We need a rolling tool cabinet with four drawers for people with a home garage or a small workshop. They want their tools beside the job, then the whole thing pushed away under the bench. The benches we sell leave 900 mm clear underneath and 700 mm between the legs, and are 600 mm deep. It has to go in there however the wheels happen to point. Plan on 4,000 a year, with a factory cost of about 150 dollars.

Two drawers are for hand tools and sockets up to 50 mm high, one is for things up to 100 mm and one for things up to 150 mm. Each should take 25 kg, and at least 300 mm of it should come clear of the cabinet so you can reach the back. People will also stand things on top, so allow 130 kg there with the drawers full. One key should lock all four drawers, and a locked drawer should survive a hard 200 N tug. Two people have to lift it out of a van, so no more than 45 kg empty.

It lives in damp, unheated garages and gets handled with oily hands. It's pushed over rough concrete with the drawers full, and it must stay put when parked. I don't want it falling on anyone. One drawer right out with its 25 kg and the others empty shouldn't pull it over. Shut, it should stand a 10 degree tilt, empty or fully loaded.

## Design

**What the loads come to**

Four drawers at 25 kg and 130 kg on top make 230 kg. I allow 42 kg for the cabinet, so the wheels carry 272 kg. On uneven ground one front wheel can hang free. A rear wheel then carries half of it, 272 / 2 = 136 kg, and up to 54%, or 147 kg, when the front wheels are swung aside. The other hard cases are 130 kg on a thin top, a 200 N tug on a locked drawer, and one loaded drawer right out.

**A body that is its own frame**

| Choice | Alternative | Why it loses |
|---|---|---|
| Folded 0.8 mm panels, spot welded | Frame of 20 x 20 x 1.5 tube with panels | 6.6 m of tube at 0.87 kg/m adds 5.7 kg, which makes about 47 kg |
| 0.8 mm top on two hat stiffeners | Plain thick top | Held at its four edges, it needs about 3 mm to keep its sag to 2 mm: 5.1 kg against 2.2 kg |
| Full-extension ball slides | Three-quarter slides | About 260 mm of travel from a 350 mm slide, against the 300 mm asked |
| One lock bar behind all drawers | A lock in each drawer | Four cylinders to buy and four to turn |
| Front casters on runners, ahead of the body | Weight at the rear | With the casters under the body it takes about 13 kg, which makes about 52 kg |

The cabinet is 533 wide, 406 deep and 866 mm high, and stands on two runners that reach 60 mm past its front. Each side panel folds into a 19 mm post at the front. The top and the floor carry the rails, which lap over the posts. Hat-section uprights inside the sides take the slides, and two more stiffen the back.

The casters can't hang from the 1.2 mm floor alone. A front wheel swung toward the middle stands 97 mm in from the side wall, and its caster sits 75 mm ahead of the channel. With half the load on it, 1,330 N, the channel takes 1,330 x 371 / 296 = 1,670 N, which gives 1,670 x 97 x 434 / 531 = 132 N·m. A 77 mm strip of floor has a section modulus of 18 mm³ and would fold. A 3 mm channel from side to side has about 1,700 mm³, its welding flange not counted, so it sees about 78 MPa. The floor's side walls stand on the channel's ends, so the load goes straight down from the sides.

The runners are 108 x 25 mm channels of the same 3 mm sheet, welded under both caster channels. A front wheel pointing forward stands 111 mm ahead of the front channel's middle. Where the runner leaves that channel toward the rear, it still carries 1,330 x 111 x 257.5 / 296 = 128 N·m. The runner has about 1,000 mm³, so it sees about 128 MPa.

**Drawers sized from their contents**

Trays 64, 118 and 177 mm high leave 61, 115 and 174 mm above a 2 mm mat. The slides travel 360 mm. The side space is 13.2 mm, inside the 12.7 to 13.5 mm that a 45 mm slide accepts, with room for powder coat.

Each front steps back 17 mm behind its pull, so fingers reach up behind the grip and the pull stands only 2 mm proud of the face. The pull is an extrusion that slides over a flange along the front's top edge. A rear lip behind the sheet takes the pulling force, and the two end rivets only place it.

**One key, four hooks**

The cylinder sits in the top rail, and the bar it works is at the back. A 5 mm rod runs between them, carried in windows in the top stiffeners. Its 11.5 mm crank holds up the bar.

- Unlocked, the crank leans 15 degrees past upright, so the bar's weight of about 10 N keeps the plug on its stop.
- A quarter turn lowers the bar 11.5 x (cos 15° − cos 75°) = 8.1 mm.
- Unlocked, the bar clears the hooks by 3.1 mm. Locked, it overlaps them by 5 mm.
- A tug goes through hook, bar and guides into the back panel, not into the cylinder.
- A 30 degree ramp on each hook lets a drawer be shut after locking. I estimate a 16 N push, to be tested.

**Tipping, which sets the rules of use**

The front casters trail 36 mm, so the front support moves with them. With the deep drawer out, the empty cabinet's centre of mass lies about 154 mm behind the front and the drawer's load 162 mm ahead of it. With the front casters under the body and pointing inward, 10 kg in that drawer would tip it. Their channel can hardly move forward, because it already starts 16.5 mm behind the front, so the runners carry the casters 75 mm further out.

| Front wheels | Support | Load that tips it |
|---|---|---|
| Forward | 56 mm ahead of the front | 41.6 x 210 / 106 = 82 kg |
| Sideways | 20 mm ahead | 41.6 x 174 / 142 = 51 kg |
| Inward | 16 mm behind | 41.6 x 138 / 178 = 32 kg |

Pushing the cabinet back under a bench swings the wheels forward, which is the good position, with the pedals facing the user. Braking there keeps it. One drawer needs no interlock, but without it two could put 50 kg out there.

**Fixed rear wheels, strong casters and a missing interlock**

- The rear casters are fixed. Swivel ones swung inward would stand only 112 mm behind the middle, and the loaded cabinet would fall at about 9 degrees. Its centre of mass is about 725 mm up, so a 10 degree tilt shifts it by 725 x tan 10° = 128 mm. The fixed wheels stand 148 mm behind the middle.
- The casters are rated 175 kg, with polyurethane treads on nylon hubs. The common 125 kg ones would be too weak for the 147 kg that one can carry.
- An interlock must let out one drawer at a time. The model that follows doesn't have it, and that holds up its release. It has to be worked out how one open drawer blocks the other three, beside the lock bar and within the 3.4 kg left below 45 kg.

**Materials and processes at 4,000 a year**

| Pieces | Material | Process | What it asks of the shape |
|---|---|---|---|
| Body panels, stiffeners, trays, end walls, fronts | DC01, 0.8 mm; floor 1.2 mm | Laser, press brake (the back stays flat), spot weld, powder coat | Inside radius of one thickness; laps for electrodes |
| Caster channels, runners | S235, 3 mm | Laser, brake, MAG weld, powder coat | Threads masked |
| Uprights (24,000), hooks (16,000), guides (12,000) | DC01, 0.8, 2 and 1.5 mm | Progressive die | One upright for all six places |
| Lock bar, cam | DC01, 2 and 1.2 mm | Laser, folded, zinc plated | The cam must pass the lock's hole |
| Lock rod | S355 wire, 5 mm | Flattened, bent, zinc plated | Bend radius 1.5 diameters |
| Pulls | 6063-T6 | Extruded, sawn, drilled, anodised | Even, thin walls |
| Caps, side grips | ABS | Injection moulded | Draft; slides for the barbs |
| Mats | Foam | Steel-rule die | Rounded corners |

The cost aim decides the split. Press tools for every panel and three drawer sizes would be spread over only 4,000 cabinets. The small parts that repeat earn their dies.

**Bought parts**

- Ball slides 45 x 350 mm, 45 kg a pair, with a detent that holds the drawer shut.
- Four 102 mm casters rated 175 kg: two fixed ones for the rear, and two swivel ones for the front with brakes that lock wheel and swivel.
- A 19 mm cam lock with a clip, plus blind rivets, M6 bolts and weld nuts.

**Order of assembly**

1. Spot weld uprights and stiffeners to their panels, then floor, back, top and sides together while the floor is open from below.
2. Set the caster channels in from below and MAG weld them, then the runners under them. Weld the drawers. Powder coat body and drawers.
3. Tilt the lock bar in through the front with its guides on, and rivet the guides from behind.
4. Pass the rod and then the cylinder, cam attached, through the lock's hole. Push on the clip.
5. Snap in the grips, bolt on the casters, and hook and rivet the slides.
6. Fit pulls, caps, mats and inner rails to the drawers, and run them in.

**Check against the brief**

| Target | Verdict |
|---|---|
| Under the bench, 900 x 700 x 600 mm | Met: 866 high; about 660 wide and 550 deep with wheels and pedals at their worst |
| Contents 50, 100 and 150 mm high | Met: 61, 115 and 174 mm |
| 300 mm of drawer clear | Met: about 340 mm |
| 25 kg a drawer, 130 kg on top | Met by sum in channels and runners (78 and 128 MPa against 235), slides (about 30 kg with the drawer itself, against 45 kg a pair), and in the casters with one wheel hanging free: 147 kg against their 175 kg. Spread evenly, the load also passes in DC01, good for about 140 MPa: stiffeners 1,275 / 2 x 531 / 8 = 42 N·m on about 650 mm³ at their windows, 65 MPa; tray floors 0.42 x 245 x 360 / (469 x 0.8²) = 123 MPa. Single heavy pieces to be tested. Whole body to be tested, with the runners' twist when a wheel points sideways |
| One key, 200 N tug | One key: met only with all four fully shut. Hook 88 MPa by sum; bar, guides and back to be tested |
| 45 kg empty | Estimated at 41.6 kg before the interlock; to be weighed with it |
| 25 kg in one open drawer | Met by sum: it takes 32 kg with the front wheels inward, their worst, and the load spread evenly. 25 kg may be centred up to 50 mm ahead of the tray's middle |
| Not falling on anyone | Missed: two loaded drawers can be out at once, 50 kg against 32 kg |
| 10 degree tilt, shut | Met by sum with the wheels at their worst: about 19 degrees empty, about 11 fully loaded with the 130 kg centred on the top. A load off centre is still unsolved: (148 − 128) x 272 / 130 = 42 mm further back uses up the margin, so the rear casters must move back. Unlocked, each full drawer pulls on its detents with about 50 N, its own weight included; their hold must be specified |
| Rough concrete, drawers full | 142 x 0.54 = 77 kg on a wheel with one off the ground, against 175 kg; rolling to be tested |
| Stays put when parked | Two brakes; to be tested |
| Damp garage, oily hands | Powder coat, zinc plate and anodising; to be tested |
| 150 dollars | Not costed, which must be done before release; served by the laser and brake work, shared parts and standard slides; the runners and the stronger casters add to it, and so will the interlock |

The instructions must say: brake with the pedals toward you, open one drawer at a time, and roll it locked with no more than 50 kg on top. One more weakness is that a drawer left a few millimetres ajar props up the lock bar, so the others may not lock until it is pushed home. The detents must be shown to draw it in, or the lock needs a sign that the bar is down. Another is that the front wheels and pedals can stand about 145 mm ahead of the face, where a foot may catch on them. A foot guard has to be worked out within the bench's 600 mm, or the buyer asked whether it can go without.

design.py (build123d, millimetres) builds the pieces and their assembly, and ends with product, the parts list, where each made piece names the folder of its shop programs. Its other words: bodies: what moves as one, the first standing still; joins: how the copies of a body hold; joints: a tree, each at 0 in the pose drawn; followers: pushed along until they touch; rolls: how it runs on the floor; order: each copy with the way it comes from, and how far; show: about six seconds of the product at work; along: threaded on before the wire is fixed; carries: the load of its use; yearly: how many are made in a year; spec: the ratings, loads, sizes and flows of such a product. Part 1 of 2:

FILE: design.py
"""Rolling tool cabinet: welded steel body, four drawers on ball slides, central lock, two swivel and two fixed casters."""
from math import cos, radians, sin, tan

from build123d import *


# Body
W, D, H = 533, 406, 866
CASTER_H, RUNNER_H = 132, 25
BASE_Z = CASTER_H + RUNNER_H  # underside of the body
RAIL, POST = 37, 19
T, FLOOR_T, GUIDE_T, LOCK_T, CHANNEL_T = 0.8, 1.2, 1.5, 2, 3  # sheet; every bend has an inside radius of one thickness
LAP = 15  # flanges for spot welds
OPENING_W = W - 2 * POST
FLOOR_Z = BASE_Z + RAIL
BACK_Y = D - 2 * T  # inside face of the back
SKIRT_Z = BASE_Z + CHANNEL_T  # sides, back and the floor's side walls end level with the top of the channels' webs
HAT_FLANGE, LIP = 12, 10
RAIL_FOLD = OPENING_W / 2 - 0.5  # half the length of the rails' folds, which lie between the posts
UPRIGHT_W, UPRIGHT_L, UPRIGHT_YS = 24, 640, (43, 363)
UPRIGHT_Z = FLOOR_Z + UPRIGHT_L / 2
STIFFENER_W, STIFFENER_H, STIFFENER_YS = 50, 30, (140, 305)
CHANNEL_W, CHANNEL_L = 77, W - 2 * T - 0.6
CHANNEL_YS, RUNNER_W, RUNNER_YS = (55, 351), 108, (-60, 389)  # the runners reach past the body's front

# Pocket grips
GRIP_Y, GRIP_Z = 87, 765
POCKET_W, POCKET_H = 30, 98
POCKET_DEPTH, GRIP_WALL, BARB = 17, 2, 0.7
ARM_W, ARM_T, ARM_L, ARM_SLOT = 12, 1.2, POCKET_DEPTH - 3, 1.5  # the barbs' spring arms, narrower than a fingertip
BEZEL_W, BEZEL_H, BEZEL_SHIFT = 52, 120, 6
GRIP_PLAY = 0.3  # room for the powder coat

# Drawers; heights are measured down from the top of the pull
GAP = 3
FRONT_W, FRONT_T, RECESS = 490, 18, 66
SHALLOW, MEDIUM, DEEP = 113, 167, 226
FRONTS = (SHALLOW, SHALLOW, MEDIUM, DEEP)
TOPS = [H - RAIL - GAP - sum(FRONTS[:i]) - GAP * i for i in range(4)]
OPEN = (84, 175, 266, 360)
SLIDE_T = 13.2  # side space of a standard 45 mm ball slide, 12.7 to 13.5, less 0.16 of powder coat; the slide is drawn to fill it
TRAY_W = OPENING_W - 2 * SLIDE_T
TRAY_DROP, TRAY_RISE = 36, 13
TRAY_L, HEM, LINER_T = 360, 8, 2
TRAY_Y, TRAY_BACK = FRONT_T + TRAY_L / 2, FRONT_T + TRAY_L
SLIDE_DROP = {SHALLOW: 70, MEDIUM: 96, DEEP: 96}
SLIDE_ZS = [top - SLIDE_DROP[front] for top, front in zip(TOPS, FRONTS)]

# Pull and its end caps
PULL_L, PULL_H, PULL_PROUD, PULL_TOP, PULL_LEG = 487, 34, 2, 5, 6
GROOVE_DROP, CAP_T = 26, 2
PULL_WALL, PULL_PLAY, PULL_FLANGE = 1.4, 0.3, 9
LIP_T, LIP_H = 1.2, 15  # the pull's rear lip
PULL_RIVETS = [(end * (PULL_L / 2 - 20), FRONT_T + LIP_T, -9.5) for end in (1, -1)]  # at its ends, away from the fingers
TONGUE_L, FINGER_W, FINGER_T = 8, 6, 1.4  # on the cap
CATCH_IN, CATCH_DROP, CATCH_D = 16, 23, 5  # the hole for the cap's barb
PULL_HOLES = [*[(at, 4.2, LIP_T) for at in PULL_RIVETS],  # drilled from behind: place, diameter, wall
              *[((end * (PULL_L / 2 - CATCH_IN), PULL_LEG - PULL_PROUD, -CATCH_DROP), CATCH_D, PULL_WALL) for end in (1, -1)]]

# Slides; lengths are measured back from their front ends
SLIDE_Y, SLIDE_L, SLIDE_WALL = 30, 350, 1.2
OUTER_H, MIDDLE_H, INNER_H = 45, 36, 24
MIDDLE_L = SLIDE_L - 4
INNER_TRAVEL, MIDDLE_TRAVEL = 215, 145  # 10 of over-travel in all
MIDDLE_OUT = [max(0, out - INNER_TRAVEL) for out in OPEN]
TAB_AT, TAB_Z, TAB_W, TAB_H, TAB_HOLE = 75, -6, 10, 12, (12, 14)  # the inner rail's tab carries the tray
TAB_GAP = T + 0.4  # tabs and hooks take coated sheet
BAYONET, BAYONET_SLOT, BAYONET_Z, FIXING_Z = 5, (12, 10.6), 9, -6  # the outer rail's hook and rivet
RIVETS_AT = (61, 310)  # on the inner rail
RIVET_D, RIVET_HOLE, RAIL_HOLE = 4, 4.3, 4.5  # holes in sheet close to 4.14 when coated

# Lock
LOCK_Z = H - RAIL / 2
LOCK_D, LOCK_FLATS, LOCK_L, SPIGOT = 19, 16, 22, 7  # standard 3/4 inch double-D cam lock with a square spigot and an M4 screw
PLUG_D, ROSE_D, ROSE_H = 13, 23, 4
CLIP_W, CLIP_T, CLIP_GROOVE = 26, 0.6, 1.8
CAM_Y, CAM_W, CAM_L, CAM_T, CAM_DROP = LOCK_L + 1.6, 14, 13, 1.2, 8.4
SCREW_L, SCREW_HEAD = 6, 2.2
ROD_D, ROD_R, ROD_FLAT, CRANK, CRANK_Y = 5, 7.5, 14, 11.5, 331
ROD_Y, ROD_END = CAM_Y + CAM_T + SCREW_HEAD + 2, BACK_Y - 3
PAST_CENTRE = 15  # unlocked, the crank leans so far beyond upright that the bar's weight keeps the plug on its stop
LEAN, RISE = CRANK * sin(radians(PAST_CENTRE)), CRANK * cos(radians(PAST_CENTRE))
LIFT = RISE - LEAN  # of the bar, in a quarter turn
BAR_W, BAR_DEPTH, BAR_HEAD = 46, 22, 2.5
BAR_Y, BAR_TOP = BACK_Y - 2 * GUIDE_T + LOCK_T / 2, LOCK_Z + RISE + ROD_D / 2 + BAR_HEAD
HOOK_NECK, HOOK_BARB, HOOK_CREST, HOOK_RAMP, HOOK_FOOT, HOOK_PLAY = 8, 6.5, 1.5, 30, 26, 2
HOOK_ZS = [top - front + TRAY_RISE - T - 2 * LOCK_T for top, front in zip(TOPS, FRONTS)]
STRIKER_ZS = [z + 1.5 + LIFT for z in HOOK_ZS]  # the bar's edges, lifted; locked, they hang 1.5 above the hooks' necks
BAR_L = BAR_TOP - STRIKER_ZS[-1]
WINDOW_W, WINDOW_H = 10, 24
BACK_H = H - 2 * T - SKIRT_Z
GUIDE_L, GUIDE_LIP, GUIDE_PITCH, GUIDE_RIVET_PITCH = 30, 9, 275, 32
GUIDE_W = BAR_W + 2 * HAT_FLANGE + 4 * GUIDE_T
BACK_UPRIGHT_X = GUIDE_W / 2 + 2 + HAT_FLANGE + UPRIGHT_W / 2

# Casters
CASTER_X, CASTER_YS = 205, (-20, 351)
PLATE, BOLT_PITCH = (95, 65, 2.5), (74, 45)  # standard top plate of a 4 inch caster
BOLT_D, BOLT_HOLE, WASHER_T, WELD_NUT_H = 6, 8, 1.6, 5
WHEEL_R, WHEEL_W, HUB_R, GUARD_R, TRAIL = 51, 32, 36, 32.5, 36
FORK_W, FORK_T, FORK_TOP, CROWN_R, AXLE_D = 44, 2.5, 119, 27, 8
PEDAL_Y, PEDAL_Z, PEDAL_SWING = -80, 98, 20

UP = (Align.CENTER, Align.CENTER, Align.MIN)
DOWN = (Align.CENTER, Align.CENTER, Align.MAX)


def folded(plane, points, t=T):
    """Section of folded sheet that lies left of a line with square corners."""
    corners = [Vector(p) for p in points]
    ways = [(b - a).normalized() for a, b in zip(corners, corners[1:])]
    left = [Vector(-way.Y, way.X) * t / 2 for way in ways]
    start, *middle, end = (p + a + b for p, a, b in zip(corners, [Vector()] + left, left + [Vector()]))
    with BuildSketch(plane) as section:
        with BuildLine():
            for corner, into, out in zip(middle, ways, ways[1:]):
                if start != corner - into * 1.5 * t:  # a hem has no flat between its two corners
                    Line(start, corner - into * 1.5 * t)
                start = TangentArc(corner - into * 1.5 * t, corner + out * 1.5 * t, tangent=into) @ 1
            Line(start, end)
        trace(line_width=t)
    return section.sketch


def hat(plane, width, depth, t=T):
    """Hat section that stands on its two flanges."""
    x, edge = width / 2 - t, width / 2 + HAT_FLANGE
    return folded(plane, [(-edge, 0), (-x, 0), (-x, depth - t), (x, depth - t), (x, 0), (edge, 0)], t)


def tray_height(front):
    return front - TRAY_DROP - TRAY_RISE


# ---- Body


def make_left_side():
    """The post runs on behind both rails, and the top lies on the upper flange."""
    with BuildPart() as side:
        plan = folded(Plane.XY.offset(SKIRT_Z), [(LAP, D), (0, D), (0, T), (POST, T), (POST, LIP)])
        extrude(plan, H - 3 * T - SKIRT_Z, dir=(0, 0, 1))
        flange = folded(Plane.XZ.offset(-3 * T), [(LAP, H - T), (0, H - T), (0, H - LAP)])
        extrude(flange, D - 5 * T, dir=(0, 1, 0))
        with BuildSketch(Plane.YZ), Locations((GRIP_Y, GRIP_Z)):
            rim = GRIP_WALL + GRIP_PLAY
            RectangleRounded(POCKET_W + 2 * rim, POCKET_H + 2 * rim, 2 + rim)
        extrude(amount=T, mode=Mode.SUBTRACT)
    return side.part


def make_right_side():
    return mirror(make_left_side(), Plane.YZ)


def make_back():
    """Alike any way round; its holes place the lock bar's guides."""
    with BuildPart() as back:
        with BuildSketch(Plane.XZ):
            Rectangle(W - 4 * T, BACK_H)
            with GridLocations(GUIDE_RIVET_PITCH, GUIDE_PITCH, 2, 3):
                Circle(RIVET_HOLE / 2, mode=Mode.SUBTRACT)
        extrude(amount=-T)
    return back.part


def make_floor():
    """A pan, open below, whose front wall is the rail. The posts stand in its corners, behind the rail's ends."""
    t, x, face = FLOOR_T, W / 2 - T, T - FLOOR_T
    between_channels = CHANNEL_YS[1] - CHANNEL_YS[0] - CHANNEL_W - 2 * LAP - 5
    with BuildPart() as floor:
        along = [(BACK_Y - LIP, -RAIL), (BACK_Y, -RAIL), (BACK_Y, 0), (face, 0), (face, -RAIL), (LIP, -RAIL)]
        extrude(folded(Plane.YZ, along, t), RAIL_FOLD, both=True)
        with Locations((0, face + t / 2, -RAIL / 2)):  # the rail's ends
            Box(W - 4 * T, t, RAIL - 4 * t)
        walls = [(x, SKIRT_Z - FLOOR_Z), (x, 0), (-x, 0), (-x, SKIRT_Z - FLOOR_Z)]
        extrude(folded(Plane.XZ.offset(-LIP - 1), walls, t), BACK_Y - 2 * t - LIP - 1, dir=(0, 1, 0))
        lips = [(x - LIP, -RAIL), (x, -RAIL), (x, 0), (-x, 0), (-x, -RAIL), (LIP - x, -RAIL)]  # smooth edges above the runners, by which it is lifted
        extrude(folded(Plane.XZ.offset(-D / 2), lips, t), between_channels / 2, both=True)
    return floor.part


def make_top():
    """Caps the body: it lies on the sides' flanges, its rail laps over the posts and its rear flange over the back."""
    with BuildPart() as top:
        extrude(folded(Plane.YZ, [(D - 2 * T, 0), (0, 0), (0, 2 * T - RAIL)]), W / 2 - 2 * T, both=True)
        folds = [(D, -LAP), (D, 0), (0, 0), (0, -RAIL), (LIP, -RAIL)]
        extrude(folded(Plane.YZ, folds), RAIL_FOLD, both=True)
        with BuildSketch(Plane.XZ), Locations((0, LOCK_Z - H)):
            Circle(LOCK_D / 2 + 0.2)
            Rectangle(LOCK_FLATS + 0.4, RAIL, mode=Mode.INTERSECT)
        extrude(amount=-T, mode=Mode.SUBTRACT)
    return top.part


def make_stiffener():
    """Hat under the top, with a tab on each side panel. The lock rod turns in the foot of its windows; the crank passes through them."""
    x, y, z = W / 2 - T, STIFFENER_W / 2 - T, STIFFENER_H - T
    with BuildPart() as stiffener:
        extrude(hat(Plane.YZ, STIFFENER_W, STIFFENER_H), W / 2 - LAP - 1, both=True)
        extrude(folded(Plane.YZ, [(-y, 3 * T), (-y, z), (y, z), (y, 3 * T)]), x - 2 * T, both=True)
        extrude(folded(Plane.XZ, [(-x, z + LAP), (-x, z), (x, z), (x, z + LAP)]), y - T, both=True)
        with BuildSketch(Plane.XZ), Locations((0, H - T - LOCK_Z)):
            Polygon((0, 0), (-LEAN, -RISE), (LEAN, -RISE), align=None)
            offset(amount=ROD_D / 2 + 0.3)
        extrude(amount=STIFFENER_W, both=True, mode=Mode.SUBTRACT)
    return stiffener.part


def make_upright():
    """Hat, alike either way up. On the sides a slide hooks into the front one and is riveted to the rear one; two stiffen the back."""
    with BuildPart() as upright:
        extrude(hat(Plane.XY, UPRIGHT_W, POST - T), UPRIGHT_L / 2, both=True)
        with BuildSketch(Plane.XZ):
            with Locations([(0, z + BAYONET_Z - UPRIGHT_Z) for z in SLIDE_ZS]):
                RectangleRounded(*BAYONET_SLOT, 0.5)
            with Locations([(0, z + FIXING_Z - UPRIGHT_Z) for z in SLIDE_ZS]):
                Circle(RIVET_HOLE / 2)
            mirror(about=Plane.XZ)
        extrude(amount=-POST, mode=Mode.SUBTRACT)
    return upright.part


def make_channel():
    """A beam from side to side, under the uprights, that stands on both runners. The floor's side walls stand on the ends of its web."""
    y, top = CHANNEL_W / 2, RAIL - FLOOR_T - CHANNEL_T
    with BuildPart() as channel:
        extrude(folded(Plane.YZ, [(-y, top), (-y, 0), (y, 0), (y, top - CHANNEL_T)], CHANNEL_T), CHANNEL_L / 2 - FLOOR_T, both=True)
        Box(CHANNEL_L, CHANNEL_W - 4 * CHANNEL_T, CHANNEL_T, align=UP)
        flange = folded(Plane.YZ, [(y, 2 * CHANNEL_T), (y, top), (y + LAP, top)], CHANNEL_T)
        extrude(flange, CHANNEL_L / 2 - 3 * FLOOR_T, both=True)
    return channel.part


def make_runner():
    """Carries a front and a rear caster, the front one ahead of the body. Its legs are welded under both channels."""
    x, (front, rear) = RUNNER_W / 2, RUNNER_YS
    with BuildPart() as runner:
        section = [(-x, RUNNER_H), (-x, 0), (x, 0), (x, RUNNER_H)]
        extrude(folded(Plane.XZ.offset(-front), section, CHANNEL_T), rear - front, dir=(0, 1, 0))
        with BuildSketch(Plane.YZ):  # the legs slope down at the front
            Polygon((front, 10), (front, RUNNER_H), (front + 15, RUNNER_H), align=None)
        extrude(amount=x, both=True, mode=Mode.SUBTRACT)
        with Locations([(0, y, 0) for y in CASTER_YS]), GridLocations(*BOLT_PITCH, 2, 2):
            Hole(BOLT_HOLE / 2)
    return runner.part


def grip_pocket():
    with BuildPart() as pocket:
        with BuildSketch(Plane.XY.offset(GRIP_WALL)):
            RectangleRounded(POCKET_W, POCKET_H, 2)
        extrude(amount=-POCKET_DEPTH, taper=1.5)
        fillet(pocket.edges().group_by(Axis.Z)[0], 1)
    return pocket.part


def make_grip():
    """The bezel lies on z = 0, the pocket below it. Slots free a spring arm with a barb in each end wall."""
    inside, wall = POCKET_H / 2 - 0.4, POCKET_H / 2 + GRIP_WALL
    barb, catch = wall + GRIP_PLAY + BARB, -T - GRIP_PLAY
    with BuildPart() as grip:
        with BuildSketch():
            RectangleRounded(POCKET_W + 2 * GRIP_WALL, POCKET_H + 2 * GRIP_WALL, 2 + GRIP_WALL)
        extrude(amount=-POCKET_DEPTH, taper=1.5)
        fillet(grip.edges().group_by(Axis.Z)[0], 1 + GRIP_WALL)
        Box(ARM_W + 2 * ARM_SLOT, BEZEL_H, ARM_L, align=DOWN, mode=Mode.SUBTRACT)
        with BuildSketch(Plane.YZ):  # arms
            Polygon((inside - 1, -ARM_L), (wall - 0.6, -ARM_L), (inside + ARM_T, 1 - ARM_L), (inside + ARM_T + 0.2, catch - 6),
                    (barb, catch - 0.6), (barb, catch), (inside - 1, catch), align=None)
            mirror(about=Plane.YZ)
        extrude(amount=ARM_W / 2, both=True)
        with BuildSketch(), Locations((BEZEL_SHIFT, 0)):
            RectangleRounded(BEZEL_W, BEZEL_H, 7)
        extrude(amount=GRIP_WALL, taper=3)
        add(grip_pocket(), mode=Mode.SUBTRACT)
        fillet(grip.faces().sort_by(Axis.Z)[-1].inner_wires()[0].edges(), 1.5)
        fillet(grip.faces().sort_by(Axis.Z)[-1].outer_wire().edges(), 0.8)
    return grip.part


# ---- Drawers


def make_tray(front):
    """Floor and hemmed sides; the origin is the middle of its underside."""
    x, h = TRAY_W / 2, tray_height(front)
    slide_z = front - TRAY_RISE - SLIDE_DROP[front]
    with BuildPart() as tray:
        half = [(x, 0), (x, h), (x - 4 * T, h), (x - 4 * T, h - HEM)]
        extrude(folded(Plane.XZ, [(-a, b) for a, b in reversed(half)] + half), TRAY_L / 2 - 2 * T, both=True)
        with BuildSketch(Plane.YZ), Locations((SLIDE_Y - TRAY_Y, slide_z)):
            with Locations((TAB_AT, TAB_Z - TAB_HOLE[1] / 2)):
                RectangleRounded(*TAB_HOLE, 0.5)
            with Locations([(y, 0) for y in RIVETS_AT]):
                Circle(RIVET_HOLE / 2)
        extrude(amount=x, both=True, mode=Mode.SUBTRACT)
    return tray.part


def make_end(front):
    """Front or rear wall of a tray: its side flanges lie inside the tray, its foot under the floor."""
    x, h = TRAY_W / 2 - T, tray_height(front)
    with BuildPart() as end:
        section = [(4 * T, h - HEM), (4 * T, h), (0, h), (0, -T), (LAP, -T)]
        extrude(folded(Plane.YZ, section), x - 4 * T, both=True)
        flanges = folded(Plane.XY.offset(3 * T), [(-x, LAP), (-x, 0), (x, 0), (x, LAP)])
        extrude(flanges, h - HEM - 4 * T, dir=(0, 0, 1))
    return end.part


def make_front(front):
    """Face, finger recess and the flange for the pull; the origin is level with the top of the pull."""
    x, top = FRONT_W / 2, -PULL_WALL - PULL_PLAY
    shelf = TRAY_RISE - 2 * T - front  # laps under the tray
    with BuildPart() as panel:
        section = [(FRONT_T - T, -PULL_TOP - 1), (FRONT_T - T, -RECESS), (0, -RECESS), (0, -front),
                   (FRONT_T, -front), (FRONT_T, shelf), (FRONT_T + HAT_FLANGE, shelf)]
        extrude(folded(Plane.YZ, section), x - 2 * T, both=True)
        flange = [(FRONT_T, -PULL_H), (FRONT_T, top), (FRONT_T - PULL_FLANGE, top)]
        extrude(folded(Plane.YZ, flange), PULL_L / 2 - 1, both=True)
        with Locations((0, FRONT_T - T / 2, -PULL_TOP - 1)):
            Box(FRONT_W, T, RECESS - PULL_TOP - 1 - T, align=DOWN)
        flaps = folded(Plane.XY.offset(-RECESS - 2 * T), [(-x, FRONT_T), (-x, 0), (x, 0), (x, FRONT_T)])
        extrude(flaps, front - RECESS - 4 * T, dir=(0, 0, -1))
        with Locations([Pos(at) * Rot(-90, 0, 0) for at in PULL_RIVETS]):
            Hole(RIVET_HOLE / 2, LIP_T + 2 * T)
    return panel.part


def pull_outline(grow=0):
    """The hooked outline that the pull and its caps share."""
    y0, y1 = -PULL_PROUD - grow, FRONT_T + LIP_T + grow
    leg, foot, under = PULL_LEG - PULL_PROUD + grow, -PULL_H - grow, -PULL_TOP - grow
    with BuildSketch() as outline:
        Polygon((y0, grow), (y0, foot), (leg, foot), (leg, under), (y1, under), (y1, grow), align=None)
        fillet(outline.vertices(), 0.6 + grow)
    return outline.sketch


def pull_hollow(grow=0):
    with BuildSketch() as hollow, Locations((PULL_LEG / 2 - PULL_PROUD, -PULL_H / 2)):
        RectangleRounded(PULL_LEG - 2 * PULL_WALL + grow, PULL_H - 2 * PULL_WALL + grow, 0.8 + grow / 2)
    return hollow.sketch


def make_pull():
    tip, lip = FRONT_T - PULL_FLANGE - 0.8, FRONT_T - 5
    roof, seat = -PULL_WALL, -PULL_WALL - T - 2 * PULL_PLAY
    with BuildPart() as pull:
        with BuildSketch(Plane.YZ):
            add(pull_outline())
            add(pull_hollow(), mode=Mode.SUBTRACT)
            with Locations((-PULL_PROUD - 1.6, -GROOVE_DROP)):
                Circle(2, mode=Mode.SUBTRACT)
            with Locations((FRONT_T, roof)):  # rear lip
                RectangleRounded(LIP_T, LIP_H - PULL_WALL, 0.5, align=(Align.MIN, Align.MAX))
            with BuildSketch(mode=Mode.SUBTRACT) as track:  # takes the front's flange
                Polygon((FRONT_T, roof), (tip, roof), (tip, seat), (lip, seat), (lip, -PULL_H), (FRONT_T, -PULL_H), align=None)
                fillet(track.vertices(), 0.4)
        extrude(amount=PULL_L / 2, both=True)
        for at, d, wall in PULL_HOLES:
            with Locations(Pos(at) * Rot(-90, 0, 0)):
                Hole(d / 2, wall)
    return pull.part


def make_right_cap():
    """Two tongues place it in the pull's hollow; between them a finger snaps its barb into the pull's hole."""
    wall, catch = PULL_LEG - PULL_PROUD - PULL_WALL, CATCH_D / 2 - CATCH_IN - 0.6
    with BuildPart() as cap:
        with BuildSketch(Plane.YZ):
            add(pull_outline(0.3))
        extrude(amount=CAP_T, taper=2)
        with BuildSketch(Plane.YZ):  # tongues
            add(pull_hollow(-0.2))
            with Locations((0, -CATCH_DROP)):
                Rectangle(PULL_LEG, FINGER_W + 5, mode=Mode.SUBTRACT)
        extrude(amount=-TONGUE_L, taper=1)
        with BuildSketch(Plane.YZ), Locations((wall - 0.1 - FINGER_T / 2, -CATCH_DROP)):  # finger
            Rectangle(FINGER_T, FINGER_W)
        extrude(amount=catch - 3.5, taper=0.6)
        with BuildSketch(Plane.XY.offset(-CATCH_DROP)), Locations((catch, wall)):  # barb
            Polygon((0, -0.6), (0, BARB), (-0.8, BARB), (-3.4, -0.35), (-3.4, -0.6), align=None)
        extrude(amount=1.2, both=True)
    return cap.part


def make_left_cap():
    return mirror(make_right_cap(), Plane.YZ)

def make_liner():
    with BuildPart() as liner:
        with BuildSketch():
            RectangleRounded(TRAY_W - 9 * T, TRAY_L - 9 * T, 5)
        extrude(amount=LINER_T)
    return liner.part


# ---- Lock


def make_hook():
    """Welded under a tray's rear edge, so that a pull runs straight into the floor; z = 0 is the top of its neck.

    The ramp lifts a bar that is down.
    """
    barb, tip = BAR_Y - BAR_DEPTH + LOCK_T + HOOK_PLAY - TRAY_BACK, BACK_Y - HOOK_PLAY - TRAY_BACK
    nose = HOOK_BARB - (tip - barb - HOOK_CREST) * tan(radians(HOOK_RAMP))
    with BuildPart() as hook:
        section = folded(Plane.XZ, [(LOCK_T / 2, -HOOK_NECK), (LOCK_T / 2, 2 * LOCK_T), (-HOOK_FOOT, 2 * LOCK_T)], LOCK_T)
        extrude(section, LAP, dir=(0, -1, 0))
        fillet(hook.edges().filter_by(Axis.Z).group_by(Axis.X)[0], LOCK_T)
        with BuildSketch(Plane.YZ) as blade:
            Polygon((0, 0), (0, -HOOK_NECK), (tip, -HOOK_NECK), (tip, nose), (barb + HOOK_CREST, HOOK_BARB), (barb, HOOK_BARB), (barb, 0), align=None)
            fillet(blade.vertices().filter_by_position(Axis.X, barb, tip), 1)
        extrude(amount=LOCK_T / 2, both=True)
    return hook.part


def make_lock_bar():
    """Hangs on the crank by its top window. Three more windows and its lower end drop behind the hooks."""
    with BuildPart() as bar:
        extrude(hat(Plane.XY, BAR_W, BAR_DEPTH, LOCK_T), BAR_L, dir=(0, 0, -1))
        with BuildSketch(Plane.XZ):
            with Locations([(0, z - WINDOW_H / 2 - BAR_TOP) for z in STRIKER_ZS[:-1]]):
                RectangleRounded(WINDOW_W, WINDOW_H, 1)
            with Locations((-LIFT / 2, -BAR_HEAD)):
                RectangleRounded(LEAN + RISE + ROD_D + 2.5, CRANK + ROD_D, 1, align=(Align.CENTER, Align.MAX))
        extrude(amount=-BAR_DEPTH, mode=Mode.SUBTRACT)
    return bar.part

def make_guide():
    """Two open hems form the track for the lock bar's flanges. It is riveted to the coated back, so the track stays free of powder."""
    half = [(GUIDE_W / 2, 0), (GUIDE_W / 2, 4 * GUIDE_T), (GUIDE_W / 2 - GUIDE_LIP, 4 * GUIDE_T)]
    with BuildPart() as guide:
        extrude(folded(Plane.XY, [(-a, b) for a, b in reversed(half)] + half, GUIDE_T), GUIDE_L / 2, both=True)
        with Locations(Plane.XZ), GridLocations(GUIDE_RIVET_PITCH, 1, 2, 1):
            Hole(RIVET_D / 2 + 0.1)
    return guide.part


def make_lock_cam():
    """A U that passes the lock's hole. One leg is screwed on the spigot; the other takes the rod's flat and sets its lean."""
    with BuildPart() as cam:
        extrude(folded(Plane.YZ, [(0, CAM_W / 2), (0, -CAM_DROP), (CAM_L, -CAM_DROP), (CAM_L, CAM_W / 2)], CAM_T), CAM_W / 2, both=True)
        fillet(cam.edges().filter_by(Axis.Y).group_by(Axis.Z)[-1], 6)
        with BuildSketch(Plane.XZ):
            Rectangle(SPIGOT + 0.2, SPIGOT + 0.2)
        extrude(amount=-CAM_T, mode=Mode.SUBTRACT)
        with BuildSketch(Plane.XZ.offset(-CAM_L)):
            Rectangle(2 * ROD_D + 0.4, 0.4 * ROD_D + 0.4, rotation=PAST_CENTRE)
            Circle(2.2)  # for the screw's key
        extrude(amount=CAM_T, mode=Mode.SUBTRACT)
    return cam.part


def make_lock_rod():
    """Runs along y from its hammered end; the crank stands up."""
    r, neck = ROD_D / 2, ROD_FLAT + 1.2 * ROD_D
    with BuildPart() as rod:
        with BuildSketch():
            Polygon((0, 0), (2 * r, 0), (2 * r, ROD_FLAT), (r, neck), (0, neck), align=None)
        revolve(axis=Axis.Y)
        with BuildSketch(Plane.YZ):
            Polygon((0, 0), (0, 0.4 * r), (ROD_FLAT, 0.4 * r), (neck, r + 0.05), (neck, 0), align=None)
            mirror(about=Plane.XZ)
        extrude(amount=ROD_D + 1, both=True, mode=Mode.INTERSECT)
        with BuildLine(Plane.YZ) as path:
            FilletPolyline((neck, 0), (CRANK_Y, 0), (CRANK_Y + CRANK, CRANK), (ROD_END - ROD_Y, CRANK), radius=ROD_R)
        with BuildSketch(Plane.XZ.offset(-neck)):
            Circle(r)
        sweep(path=path.wire())
    return rod.part


def make_lock_barrel():
    with BuildPart() as barrel:
        Cylinder(LOCK_D / 2, LOCK_L, align=DOWN)
        Box(LOCK_FLATS, LOCK_D, LOCK_L, align=DOWN, mode=Mode.INTERSECT)
        with Locations((0, 0, -T)), GridLocations(1, LOCK_FLATS + 3, 1, 2):  # grooves for the clip
            Box(LOCK_D, 3, CLIP_GROOVE, align=DOWN, mode=Mode.SUBTRACT)
        Cylinder(ROSE_D / 2, ROSE_H, align=UP)
        fillet(barrel.edges().sort_by(Axis.Z)[-1], 2.5)
        with Locations((0, 0, ROSE_H)):
            CounterBoreHole(PLUG_D / 2 - 0.95, PLUG_D / 2 + 0.05, ROSE_H)
    return barrel.part


def make_lock_plug():
    with BuildPart() as plug:
        with Locations((0, 0, ROSE_H + 0.5)):
            Cylinder(PLUG_D / 2, ROSE_H + 0.4, align=DOWN)
            Cylinder(PLUG_D / 2 - 1, LOCK_L + ROSE_H + 1, align=DOWN)
            chamfer(plug.edges().sort_by(Axis.Z)[-1], 0.6)
            Box(2, 8, 12, align=DOWN, mode=Mode.SUBTRACT)  # keyway
        with Locations((0, 0, -CAM_Y)):  # stop washer and spigot
            Cylinder(LOCK_FLATS / 2 - 1, CAM_Y - LOCK_L - 0.1, align=UP)
            Box(SPIGOT, SPIGOT, CAM_T - 0.2, align=DOWN)
            Hole(2, SCREW_L + 1)
    return plug.part


def make_lock_clip():
    """Bowed horseshoe, pushed on sideways behind the rail; it is drawn 0.2 into the grooves' flanks, on which it presses."""
    with BuildPart() as clip:
        with BuildSketch():
            with BuildLine():
                SagittaArc((-CLIP_W / 2, CLIP_T / 2), (CLIP_W / 2, CLIP_T / 2), CLIP_GROOVE + 0.2 - CLIP_T)
            trace(line_width=CLIP_T)
        extrude(amount=CLIP_W / 2, both=True)
        with BuildSketch(Plane.XZ), Locations((LOCK_FLATS / 2 + 0.1, 0)):
            RectangleRounded(CLIP_W, LOCK_FLATS + 0.2, 2, align=(Align.MAX, Align.CENTER))
        extrude(amount=CLIP_W, both=True, mode=Mode.SUBTRACT)
    return clip.part


def make_cam_screw():
    with BuildPart() as screw:
        Cylinder(3.8, SCREW_HEAD, align=UP)
        fillet(screw.edges().sort_by(Axis.Z)[-1], 1.5)
        Cylinder(4.7, 0.6, align=UP)
        Cylinder(2, SCREW_L, align=DOWN)
        with BuildSketch(Plane.XY.offset(SCREW_HEAD)):
            RegularPolygon(1.25, 6, major_radius=False)
        extrude(amount=-1.5, mode=Mode.SUBTRACT)
    return screw.part


def make_nut(bore, flats, height):
    with BuildPart() as nut:
        with BuildSketch():
            RegularPolygon(flats / 2, 6, major_radius=False)
            Circle(bore / 2, mode=Mode.SUBTRACT)
        extrude(amount=height)
    return nut.part


# ---- Bought slides: they run along y, x = 0 is the face on the upright

OUTER_BALLS, INNER_BALLS = (6.5, 19.2), (8.5, 13.2)


def rail_section(x0, x1, height, flange, web):
    """A channel from x0 to x1, its web at x0 (web = 1) or x1 (web = -1)."""
    with BuildSketch() as section, Locations(((x0 + x1) / 2, 0)):
        RectangleRounded(x1 - x0, height, 0.9)
        with Locations((web * SLIDE_WALL, 0)):
            Rectangle(x1 - x0, height - 2 * flange, mode=Mode.SUBTRACT)
    return section.sketch


def ball_rows(at, radius):
    with BuildSketch() as rows, Locations(at, (at[0], -at[1])):
        Circle(radius)
    return rows.sketch


def make_outer_rail(hand=1):
    with BuildPart() as rail:
        with BuildSketch(Plane.XZ):
            add(rail_section(0, 9.5, OUTER_H, 1.6, 1))
            add(ball_rows(OUTER_BALLS, 2.2))
        extrude(amount=-SLIDE_L)
        with Locations((0, SLIDE_L, 0)):  # rear stop
            Box(11, 4, MIDDLE_H - 6, align=(Align.MIN, Align.MAX, Align.CENTER))
        neck = UPRIGHT_YS[0] - SLIDE_Y + BAYONET_SLOT[0] / 2 - 1.5  # short of the slot's end, so that the rivet places the rail
        with BuildSketch(Plane.XY.offset(BAYONET_Z - BAYONET_SLOT[1] / 2)), Locations((0, neck)):  # hook
            x = -TAB_GAP - SLIDE_WALL
            Polygon((0, -BAYONET), (x, -BAYONET), (x, BAYONET), (-TAB_GAP, BAYONET), (-TAB_GAP, 0), (0, 0), align=None)
        extrude(amount=TAB_W)
        with Locations(Pos(0, UPRIGHT_YS[1] - SLIDE_Y, FIXING_Z) * Rot(0, 90, 0)):
            Hole(RAIL_HOLE / 2)
    return rail.part if hand > 0 else mirror(rail.part, Plane.YZ)


def make_middle_rail():
    with BuildPart() as rail:
        with BuildSketch(Plane.XZ):
            add(rail_section(2.8, 11, MIDDLE_H, 3.2, 1))
            with Locations((4.6, 0)):
                Rectangle(1.6, 20)
            Polygon((2.8, -9), (4.2, -7), (4.2, 7), (2.8, 9), align=None, mode=Mode.SUBTRACT)
            add(ball_rows(INNER_BALLS, 2))
            add(ball_rows(OUTER_BALLS, 2.3), mode=Mode.SUBTRACT)
        extrude(amount=-MIDDLE_L)
        with BuildSketch(Plane.YZ):
            with Locations((31, 0), (99, 0)):
                RectangleRounded(14, 10, 2)
            with Locations((49, 0), (86, 0)):
                SlotOverall(10, 6, rotation=90)
            with Locations((8, 11), (8, -11)):
                RectangleRounded(8, 5, 1)
        extrude(amount=5.5, mode=Mode.SUBTRACT)
        with BuildSketch(Plane.YZ.offset(11)), Locations((20, MIDDLE_H / 2 - 1), (76, MIDDLE_H / 2 - 1)):  # lugs
            Trapezoid(7, 6, 70, align=(Align.CENTER, Align.MIN))
        extrude(amount=-SLIDE_WALL)
    return rail.part


def make_inner_rail(hand=1):
    with BuildPart() as rail:
        with BuildSketch(Plane.XZ):
            add(rail_section(6.2, SLIDE_T, INNER_H, 2, -1))
            add(ball_rows(INNER_BALLS, 2.1), mode=Mode.SUBTRACT)
        extrude(amount=-MIDDLE_L)
        with Locations((SLIDE_T, 0, 0)):  # end tab
            Box(6.5, SLIDE_WALL, 14, align=(Align.MAX, Align.MIN, Align.CENTER))
        with BuildSketch(Plane.YZ.offset(SLIDE_T)) as tab, Locations((TAB_AT, TAB_Z)):
            Trapezoid(TAB_W, TAB_H, 82, align=(Align.CENTER, Align.MIN))
        extrude(amount=-SLIDE_WALL, mode=Mode.SUBTRACT)
        extrude(tab.sketch.moved(Pos(TAB_GAP, 0, 0)), SLIDE_WALL)
        with Locations((SLIDE_T - SLIDE_WALL, TAB_AT, TAB_Z)):
            Box(2 * SLIDE_WALL + TAB_GAP, TAB_W, SLIDE_WALL, align=(Align.MIN, Align.CENTER, Align.MAX))
        with Locations([Pos(0, y, 0) * Rot(0, 90, 0) for y in RIVETS_AT]):
            Hole(RAIL_HOLE / 2)
    return rail.part if hand > 0 else mirror(rail.part, Plane.YZ)


def make_release():
    """The plastic lever in the inner rail that frees the drawer."""
    with BuildPart() as lever:
        with BuildSketch(Plane.YZ):
            Polygon((-16, -2), (-8, -3), (-4, -9), (30, -4), (30, 4), (-4, 9), (-8, 3), (-16, 2), align=None)
        extrude(amount=-3)
    return lever.part


def make_rivet(grip):
    with BuildPart() as rivet:
        Cylinder(4, 1.3, align=UP)
        fillet(rivet.edges().sort_by(Axis.Z)[-1], 1.1)
        Cylinder(RIVET_D / 2, grip, align=DOWN)
        with Locations((0, 0, -grip)):
            Cylinder(2.8, 2.5, align=DOWN)
        Hole(1)
    return rivet.part


# ---- Bought casters: the origin is on the floor under the swivel, the wheel trails toward -y


def make_caster_plate():
    with BuildPart() as plate:
        with BuildSketch(Plane.XY.offset(CASTER_H)):
            RectangleRounded(*PLATE[:2], 8)
            with GridLocations(*BOLT_PITCH, 2, 2):
                Circle(3.5, mode=Mode.SUBTRACT)
        extrude(amount=-PLATE[2])
        with Locations((0, 0, FORK_TOP + 0.1)):  # ball race
            Cylinder(CROWN_R + 1, CASTER_H - FORK_TOP - 0.1, align=UP)
        fillet(plate.edges().sort_by(Axis.Z)[0], 3)
        with Locations((0, 0, FORK_TOP + 0.1)):  # kingpin
            Cylinder(6, FORK_T + 0.2, align=DOWN)
        with Locations((0, 0, FORK_TOP - FORK_T - 0.1)):
            Cylinder(16, 3, align=DOWN)
    return plate.part


def make_fork():
    nose = [(-48, 85), (-84, 94), (-89, 105), (-28, FORK_TOP)]
    across = Pos(0, -TRAIL, WHEEL_R) * Rot(0, -90, 0)
    with BuildPart() as fork:
        with BuildSketch(Plane.YZ) as flank:
            with BuildLine():
                Polyline((-48, WHEEL_R), *nose, (CROWN_R, FORK_TOP), (CROWN_R, 111))
                ThreePointArc((CROWN_R, 111), (2, 76), (-23, 47))
                ThreePointArc((-23, 47), (-38, 38), (-48, WHEEL_R))
            make_face()
        extrude(amount=CROWN_R, both=True)
        with BuildSketch() as plan:
            Circle(CROWN_R)
            Polygon((-CROWN_R + 1, -7), (-FORK_W / 2, -22), (-FORK_W / 2, -100), (FORK_W / 2, -100), (FORK_W / 2, -22), (CROWN_R - 1, -7), align=None)
        extrude(amount=FORK_TOP, mode=Mode.INTERSECT)
        with BuildPart(mode=Mode.SUBTRACT):  # the hollow between the legs
            with BuildSketch():
                add(plan.sketch)
                offset(amount=-FORK_T)
            extrude(amount=FORK_TOP - FORK_T)
            with BuildSketch(Plane.YZ):  # the nose slopes down
                Polygon((-28, FORK_TOP - FORK_T), (-98, 100.5), (-98, FORK_TOP), align=None)
            extrude(amount=CROWN_R, both=True, mode=Mode.SUBTRACT)
        with Locations((0, 0, FORK_TOP)):
            Hole(6.1, FORK_T)
        with Locations(across):  # axle bolt and nut
            Cylinder(AXLE_D / 2, FORK_W + 20)
            with Locations((0, 0, FORK_W / 2), (0, 0, -FORK_W / 2 - 7)):
                add(make_nut(AXLE_D, 13, 7))
        with Locations((0, -76, 106)):
            Box(20, 18, 12, mode=Mode.SUBTRACT)
        with Locations((0, PEDAL_Y, PEDAL_Z)):
            Cylinder(2, FORK_W, rotation=(0, 90, 0))
        with Locations((0, -44, 106)):  # rivet of the brake spring
            Cylinder(3, FORK_W + 3, rotation=(0, 90, 0))
        with Locations(Pos(0, -17, 106) * Rot(0, 90, 0)):
            Hole(1.2)
    return fork.part


def make_fixed_fork():
    """Top plate and two legs in one; the wheel stands under the middle of the plate."""
    under = CASTER_H - PLATE[2]
    with BuildPart() as fork:
        with BuildSketch(Plane.XY.offset(CASTER_H)):
            RectangleRounded(*PLATE[:2], 8)
            with GridLocations(*BOLT_PITCH, 2, 2):
                Circle(3.5, mode=Mode.SUBTRACT)
        extrude(amount=-PLATE[2])
        with BuildSketch(Plane.YZ):
            Polygon((-26, under + 1), (-14, 38), (14, 38), (26, under + 1), align=None)
        extrude(amount=FORK_W / 2, both=True)
        Box(FORK_W - 2 * FORK_T, PLATE[1], under, align=UP, mode=Mode.SUBTRACT)
        with Locations(Pos(0, 0, WHEEL_R) * Rot(0, 90, 0)):  # axle bolt and nut
            Cylinder(AXLE_D / 2, FORK_W + 20)
            with Locations((0, 0, FORK_W / 2), (0, 0, -FORK_W / 2 - 7)):
                add(make_nut(AXLE_D, 13, 7))
    return fork.part


def make_pedal():
    """Built about its pivot, trodden down: the shoe lies on the tread and the release lever stands up."""
    with BuildPart() as pedal:
        with BuildSketch(Plane.YZ) as tread:
            Polygon((-4, -10), (-4, -19), (-31, -32), (-36, -29), (-34, -23), align=None)
            fillet(tread.vertices(), 1.5)
        extrude(amount=19, both=True)
        with BuildSketch(), Locations((0, -9)):
            RectangleRounded(38, 54, 15)
        extrude(amount=-40, mode=Mode.INTERSECT)
        with BuildSketch(Plane.YZ), Locations([Vector(-4, -10) + Vector(-30, -13) * part for part in (0.4, 0.55, 0.7)]):  # ribs on the tread
            Circle(0.8)
        extrude(amount=13, both=True)
        with BuildSketch(Plane.YZ):
            Polygon((5, 3), (-5, 3), (-7, -15), (0, -24), (8, -15), align=None)
            with Locations((-TRAIL - PEDAL_Y, WHEEL_R - PEDAL_Z)):
                Circle(WHEEL_R, mode=Mode.SUBTRACT)
        extrude(amount=15, both=True)
        with BuildSketch(Plane.YZ) as lever:
            Polygon((3, 2), (3, 12), (-4, 22), (-11, 21), (-12, 14), (-3, 11), (-3, 2), align=None)
            fillet(lever.vertices(), 1)
        extrude(amount=9, both=True)
        Cylinder(2.1, FORK_W, rotation=(0, 90, 0), mode=Mode.SUBTRACT)
    return pedal.part


def make_tyre():
    with BuildPart() as tyre:
        with BuildSketch() as section, Locations((0, (WHEEL_R + HUB_R) / 2)):
            Rectangle(WHEEL_W, WHEEL_R - HUB_R)
            fillet(section.vertices().group_by(Axis.Y)[-1], 12)
        revolve(axis=Axis.X)
    return tyre.part


def make_hub():
    with BuildPart() as hub:
        with BuildSketch():
            with Locations((0, AXLE_D / 2 + 0.1)):
                Rectangle(WHEEL_W, HUB_R - AXLE_D / 2 - 0.1, align=(Align.CENTER, Align.MIN))
            with GridLocations(WHEEL_W, 1, 2, 1):
                Rectangle(6, 2 * GUARD_R + 0.6, mode=Mode.SUBTRACT)
        revolve(axis=Axis.X)
    return hub.part


def make_guard():
    """The dished thread guard between the hub and each leg of the fork."""
    x, leg = WHEEL_W / 2, FORK_W / 2 - FORK_T
    with BuildPart() as guard:
        with BuildSketch():
            Polygon((x - 2.8, AXLE_D / 2), (leg, AXLE_D / 2), (leg, 10), (x, GUARD_R), (x - 2.8, GUARD_R), align=None)
        revolve(axis=Axis.X)
    return guard.part


def make_bolt():
    with BuildPart() as bolt:
        with BuildSketch():
            RegularPolygon(5, 6, major_radius=False)
        extrude(amount=4)
        Cylinder(BOLT_D / 2, 16, align=DOWN)
    return bolt.part


def make_washer():
    with BuildPart() as washer:
        Cylinder(6, WASHER_T, align=UP)
        Hole(3.2)
    return washer.part


# ---- Places

HANDS = (1, -1)  # left, right
DRAWERS = [Pos(0, -out, top) for out, top in zip(OPEN, TOPS)]
TRAYS = [at * Pos(0, TRAY_Y, TRAY_RISE - front) for at, front in zip(DRAWERS, FRONTS)]
ENDS = [[at * Rot(0, 0, turn) * Pos(0, -TRAY_L / 2, 0) for turn in (0, 180)] for at in TRAYS]
CASTERS = [Pos(x, y, 0) for y in CASTER_YS for x in (-CASTER_X, CASTER_X)]
WHEELS = [at * Pos(0, -trail, WHEEL_R) for at, trail in zip(CASTERS, (TRAIL, TRAIL, 0, 0))]
BOLTS = [at * hole for at in CASTERS for hole in GridLocations(*BOLT_PITCH, 2, 2)]
LOCK = Pos(0, 0, LOCK_Z) * Rot(90, 0, 0)
BACK = Pos(0, BACK_Y, SKIRT_Z + BACK_H / 2)
GUIDES = [BACK * Pos(0, 0, step * GUIDE_PITCH) for step in (1, 0, -1)]


def slides(hand, outs=(0, 0, 0, 0)):
    return [Pos(-hand * OPENING_W / 2, SLIDE_Y - out, z) for out, z in zip(outs, SLIDE_ZS)]


if __name__ == "__main__":
    tray, end, front = ({size: make(size) for size in set(FRONTS)} for make in (make_tray, make_end, make_front))
    upright, stiffener, channel, guide, grip = make_upright(), make_stiffener(), make_channel(), make_guide(), make_grip()
    runner = make_runner()
    pull, left_cap, right_cap, liner, hook = make_pull(), make_left_cap(), make_right_cap(), make_liner(), make_hook()
    outer, inner = ({hand: make(hand) for hand in HANDS} for make in (make_outer_rail, make_inner_rail))
    middle, release, rivet, guide_rivet = make_middle_rail(), make_release(), make_rivet(SLIDE_WALL + T), make_rivet(GUIDE_T + T)
    plate, braked_fork, fixed_fork, pedal = make_caster_plate(), make_fork(), make_fixed_fork(), make_pedal()
    tyre, hub, guard = make_tyre(), make_hub(), make_guard()
    bolt, washer, weld_nut = make_bolt(), make_washer(), make_nut(BOLT_D, 11, WELD_NUT_H)
    turned = {1: Rot(0, 0, 0), -1: Rot(0, 180, 0)}
    assembly = Compound(children=[
        Pos(0, 0, FLOOR_Z) * make_floor(),  # Floor-1
        Pos(0, 0, H) * make_top(),  # Top-1
        BACK * make_back(),  # Back-1
        Pos(-W / 2, 0, 0) * make_left_side(),  # Left side-1
        Pos(W / 2, 0, 0) * make_right_side(),  # Right side-1
        *[Pos(hand * (T - W / 2), y, UPRIGHT_Z) * Rot(0, 0, -90 * hand) * upright for hand in HANDS for y in UPRIGHT_YS],  # Upright
        *[Pos(-hand * BACK_UPRIGHT_X, BACK_Y, UPRIGHT_Z) * Rot(0, 0, 180) * upright for hand in HANDS],  # Upright
        *[Pos(0, y, H - T) * Rot(180, 0, 0) * stiffener for y in STIFFENER_YS],  # Stiffener
        *[Pos(0, y, BASE_Z) * Rot(0, 0, turn) * channel for y, turn in zip(CHANNEL_YS, (0, 180))],  # Caster channel
        *[Pos(x, 0, CASTER_H) * runner for x in (-CASTER_X, CASTER_X)],  # Runner
        *[at * Pos(0, 0, CASTER_H + CHANNEL_T) * weld_nut for at in BOLTS],  # Weld nut
        *[Plane((-hand * W / 2, GRIP_Y, GRIP_Z), (0, -1, 0), (-hand, 0, 0)).location * grip for hand in HANDS],  # Grip
        *[at * Rot(0, 0, 180) * guide for at in GUIDES],  # Guide
        *[at * Pos(hand * GUIDE_RIVET_PITCH / 2, T, 0) * Rot(-90, 0, 0) * guide_rivet for at in GUIDES for hand in HANDS],  # Guide rivet
        Pos(0, BAR_Y, BAR_TOP) * Rot(0, 0, 180) * make_lock_bar(),  # Lock bar-1
        Pos(0, ROD_Y, LOCK_Z) * Rot(0, -PAST_CENTRE, 0) * make_lock_rod(),  # Lock rod-1
        LOCK * make_lock_barrel(),  # Lock barrel-1
        LOCK * make_lock_plug(),  # Lock plug-1
        Pos(0, CAM_Y, LOCK_Z) * make_lock_cam(),  # Lock cam-1
        Pos(0, CAM_Y + CAM_T, LOCK_Z) * Rot(-90, 0, 0) * make_cam_screw(),  # Cam screw, thread lock-1
        Pos(0, T, LOCK_Z) * make_lock_clip(),  # Lock clip-1

        *[at * tray[SHALLOW] for at in TRAYS[:2]],  # Shallow tray
        TRAYS[2] * tray[MEDIUM],  # Medium tray-1
        TRAYS[3] * tray[DEEP],  # Deep tray-1
        *[at * end[SHALLOW] for at in ENDS[0] + ENDS[1]],  # Shallow end
        *[at * end[MEDIUM] for at in ENDS[2]],  # Medium end
        *[at * end[DEEP] for at in ENDS[3]],  # Deep end
        *[at * front[SHALLOW] for at in DRAWERS[:2]],  # Shallow front
        DRAWERS[2] * front[MEDIUM],  # Medium front-1
        DRAWERS[3] * front[DEEP],  # Deep front-1
        *[Pos(0, TRAY_BACK - out, z) * hook for out, z in zip(OPEN, HOOK_ZS)],  # Hook
        *[at * pull for at in DRAWERS],  # Pull
        *[at * Pos(-PULL_L / 2, 0, 0) * left_cap for at in DRAWERS],  # Left cap
        *[at * Pos(PULL_L / 2, 0, 0) * right_cap for at in DRAWERS],  # Right cap
        *[at * Pos(0, 0, T) * liner for at in TRAYS],  # Liner
        *[at * outer[1] for at in slides(1)],  # Left outer rail
        *[at * outer[-1] for at in slides(-1)],  # Right outer rail
        *[at * turned[hand] * middle for hand in HANDS for at in slides(hand, MIDDLE_OUT)],  # Middle rail
        *[at * inner[1] for at in slides(1, OPEN)],  # Left inner rail
        *[at * inner[-1] for at in slides(-1, OPEN)],  # Right inner rail
        *[at * turned[hand] * Pos(SLIDE_T - SLIDE_WALL, INNER_TRAVEL - 6, 0) * release for hand in HANDS for at in slides(hand, OPEN)],  # Release lever
        *[at * Pos(hand * SLIDE_WALL, UPRIGHT_YS[1] - SLIDE_Y, FIXING_Z) * Rot(0, 90 * hand, 0) * rivet for hand in HANDS for at in slides(hand)],  # Rivet
        *[at * Pos(hand * (SLIDE_T - SLIDE_WALL), y, 0) * Rot(0, -90 * hand, 0) * rivet
          for y in RIVETS_AT for hand in HANDS for at in slides(hand, OPEN)],  # Rivet
        *[at * Pos(hole) * Rot(-90, 0, 0) * rivet for hole in PULL_RIVETS for at in DRAWERS],  # Rivet
        *[at * plate for at in CASTERS[:2]],  # Caster plate
        *[at * braked_fork for at in CASTERS[:2]],  # Braked fork
        *[at * fixed_fork for at in CASTERS[2:]],  # Fixed fork
        *[at * Pos(0, PEDAL_Y, PEDAL_Z) * pedal for at in CASTERS[:2]],  # Pedal
        *[at * tyre for at in WHEELS],  # Tyre
        *[at * hub for at in WHEELS],  # Hub
        *[at * Rot(0, 0, turn) * guard for at in WHEELS for turn in (0, 180)],  # Thread guard
        *[at * Pos(0, 0, CASTER_H - PLATE[2] - WASHER_T) * washer for at in BOLTS],  # Washer
        *[at * Pos(0, 0, CASTER_H - PLATE[2] - WASHER_T) * Rot(180, 0, 0) * bolt for at in BOLTS],  # Bolt, thread lock
    ])

# ---- Product


def copies(name, *numbers):
    return [f"{name}-{n}" for n in numbers]


def made(folder, finish, material="steel DC01"):
    return {"folder": folder, "material": material, "finish": finish}


def bought(name, finish="zinc steel", material="steel", **more):
    return {"bought": name, "finish": finish, "material": material, **more}


def thread(male, d, pitch, z0, z1):
    return [{"male": male, "d": d, "pitch": pitch, "from": [0, 0, z0], "to": [0, 0, z1]}]

def riveted(rivets, *sheets):
    return [[rivet, sheet, "stake"] for rivet in rivets for sheet in sheets]  # a blind rivet's end is upset by its mandrel


def put(names, way, travel):
    return {"put": names, "from": way, "travel": travel}


WHITE, GREY, BLACK = "#ececee paint", "#7d7e80 paint", "#262322 plastic"
SLIDE = "three-part ball-bearing drawer slide 45 x 350, full extension, 45 kg a pair, hold-in detent"
CASTER = "caster 102 x 32 with top plate, polyurethane on nylon, 175 kg, the front pair swivel with a total-lock brake on wheel and swivel, the rear pair fixed"
CYLINDER = "clip-fixed cam lock cylinder 19 x 22, quarter turn, 7 mm square spigot, with two keys"
RIVET = "ISO 15979 blind rivet 4x6, steel"
X, Y, Z, NX, NY, NZ = [1, 0, 0], [0, 1, 0], [0, 0, 1], [-1, 0, 0], [0, -1, 0], [0, 0, -1]
SIXTEEN = range(1, 17)
SIDES, GUIDE_RIVETS = ("Left side-1", "Right side-1"), copies("Guide rivet", *range(1, 7))

bodies = {"frame": ["Floor-1"], "key": ["Lock plug-1", "Lock cam-1", "Cam screw, thread lock-1", "Lock rod-1"], "bar": ["Lock bar-1"]}
joins = [[a, b, "weld"] for a, b in [
    # Spot welds through the laps, two of them at each corner of the front frame, where a rail laps a post
    *[(side, panel) for side in SIDES for panel in ("Floor-1", "Top-1", "Back-1", "Stiffener-1", "Stiffener-2")],
    ("Back-1", "Floor-1"), ("Back-1", "Top-1"), ("Stiffener-1", "Top-1"), ("Stiffener-2", "Top-1"),
    *[(f"Upright-{n}", (*SIDES, "Back-1")[(n - 1) // 2]) for n in range(1, 7)],
    # MAG from below: stitches along the flange, and at each end a corner seam across the web and a fillet up the inner leg
    ("Caster channel-1", "Floor-1"), ("Caster channel-2", "Floor-1"),
    *[(f"Runner-{n}", f"Caster channel-{m}") for n in (1, 2) for m in (1, 2)],  # fillets along the runners' legs
    *[(f"Weld nut-{n}", f"Runner-{(n - 1) // 4 % 2 + 1}") for n in SIXTEEN]]]  # projection welds
joins += [["Grip-1", "Left side-1", "snap"], ["Grip-2", "Right side-1", "snap"], ["Lock clip-1", "Lock barrel-1", "clamp"]]
for n in (1, 2, 3):
    joins += riveted(GUIDE_RIVETS[2 * n - 2:2 * n], "Back-1", f"Guide-{n}")
joints = []
order = [
    {"put": ["Floor-1"]},
    {"group": "back", "steps": [{"put": ["Back-1"]}, put(copies("Upright", 5, 6), NY, 30)]}, put(["@back"], Y, 40),
    {"group": "top", "steps": [{"put": ["Top-1"]}, put(copies("Stiffener", 1, 2), NZ, 60)]}, put(["@top"], Z, 60),
    {"group": "left", "steps": [{"put": ["Left side-1"]}, put(copies("Upright", 1, 2), X, 40)]}, put(["@left"], NX, 60),
    {"group": "right", "steps": [{"put": ["Right side-1"]}, put(copies("Upright", 3, 4), NX, 40)]}, put(["@right"], X, 60),
    # The channels and then the runners come last, so that the electrodes reach all the floor's laps from below; then the body is coated
    put(["Caster channel-1"], NZ, 60), put(["Caster channel-2"], NZ, 60),
    {"group": "left runner", "steps": [{"put": ["Runner-1"]}, put(copies("Weld nut", *SIXTEEN[:4], *SIXTEEN[8:12]), Z, 50)]},
    {"group": "right runner", "steps": [{"put": ["Runner-2"]}, put(copies("Weld nut", *SIXTEEN[4:8], *SIXTEEN[12:]), Z, 50)]},
    put(["@left runner"], NZ, 60), put(["@right runner"], NZ, 60),
    # The bar, with its guides slid on, goes in tilted through the front opening; its foot then swings back
    {"group": "bar", "steps": [{"put": ["Lock bar-1"]}, put(["Guide-2"], NZ, 350), put(["Guide-3"], NZ, 80), put(["Guide-1"], Z, 120)]},
    {"put": ["@bar"], "turn": {"at": [0, BAR_Y - BAR_DEPTH, BAR_TOP], "axis": NX, "angle": 20}, "path": [[0, 0, -RAIL - 3], [0, -D - 20, 0]]},
    put(GUIDE_RIVETS, Y, 20),
    # The rod and then the cylinder, with its cam screwed on at the bench, go in through the lock's hole; the clip holds them
    {"put": ["Lock rod-1"], "path": [[0, -CRANK_Y - 10, 0], [LEAN / 2, 0, -RISE / 2], [0, -100, 0]]},
    {"group": "cylinder", "steps": [{"put": ["Lock barrel-1", "Lock plug-1"]}, put(["Lock cam-1"], Y, 10),
                                    {"put": ["Cam screw, thread lock-1"], "path": [[0, SCREW_L + 1, 0], [20, 0, 0]]}]},
    {"put": ["@cylinder"], "path": [[0, -LOCK_L - 0.3, 0], [0, 0, 2.2], [0, -30, 0]]},
    {"put": ["Lock clip-1"], "path": [[CLIP_W + 5, 0, 0], [0, 25, 0], [0, 0, -60], [0, -60, 0]]},
    put(["Grip-1"], NX, 30), put(["Grip-2"], X, 30)]

for i, (x, y) in enumerate((at.position.X, at.position.Y) for at in CASTERS):
    n, braked = i + 1, i < 2
    fork = [f"Braked fork-{n}" if braked else f"Fixed fork-{n - 2}", *copies("Thread guard", 2 * n - 1, 2 * n)]
    top_plate = [f"Caster plate-{n}"] if braked else []  # a fixed fork has its own
    carrier = f"fork {n}" if braked else "frame"
    bodies[carrier] = bodies.get(carrier, []) + fork
    bodies[f"wheel {n}"] = [f"Hub-{n}", f"Tyre-{n}"]
    if braked:
        joints.append({"name": f"swivel {n}", "type": "hinge", "on": "frame", "moves": f"fork {n}", "at": [x, y, FORK_TOP], "axis": Z})
    joints.append({"name": f"wheel {n}", "type": "hinge", "on": carrier, "moves": f"wheel {n}", "at": WHEELS[i].position,
                   "axis": WHEELS[i].x_axis.direction})
    if braked:
        bodies[f"pedal {n}"] = [f"Pedal-{n}"]
        joints.append({"name": f"brake {n}", "type": "hinge", "on": f"fork {n}", "moves": f"pedal {n}", "axis": NX,
                       "at": [x, y + PEDAL_Y, PEDAL_Z], "range": [0, PEDAL_SWING], "holds_by": [f"Pedal-{n}", fork[0]]})
    order.append(put([*top_plate, *fork, *bodies[f"wheel {n}"], *bodies.get(f"pedal {n}", [])], NZ, 40))
order += [put(copies("Washer", *SIXTEEN), NZ, 4), put(copies("Bolt, thread lock", *SIXTEEN), NZ, 20)]
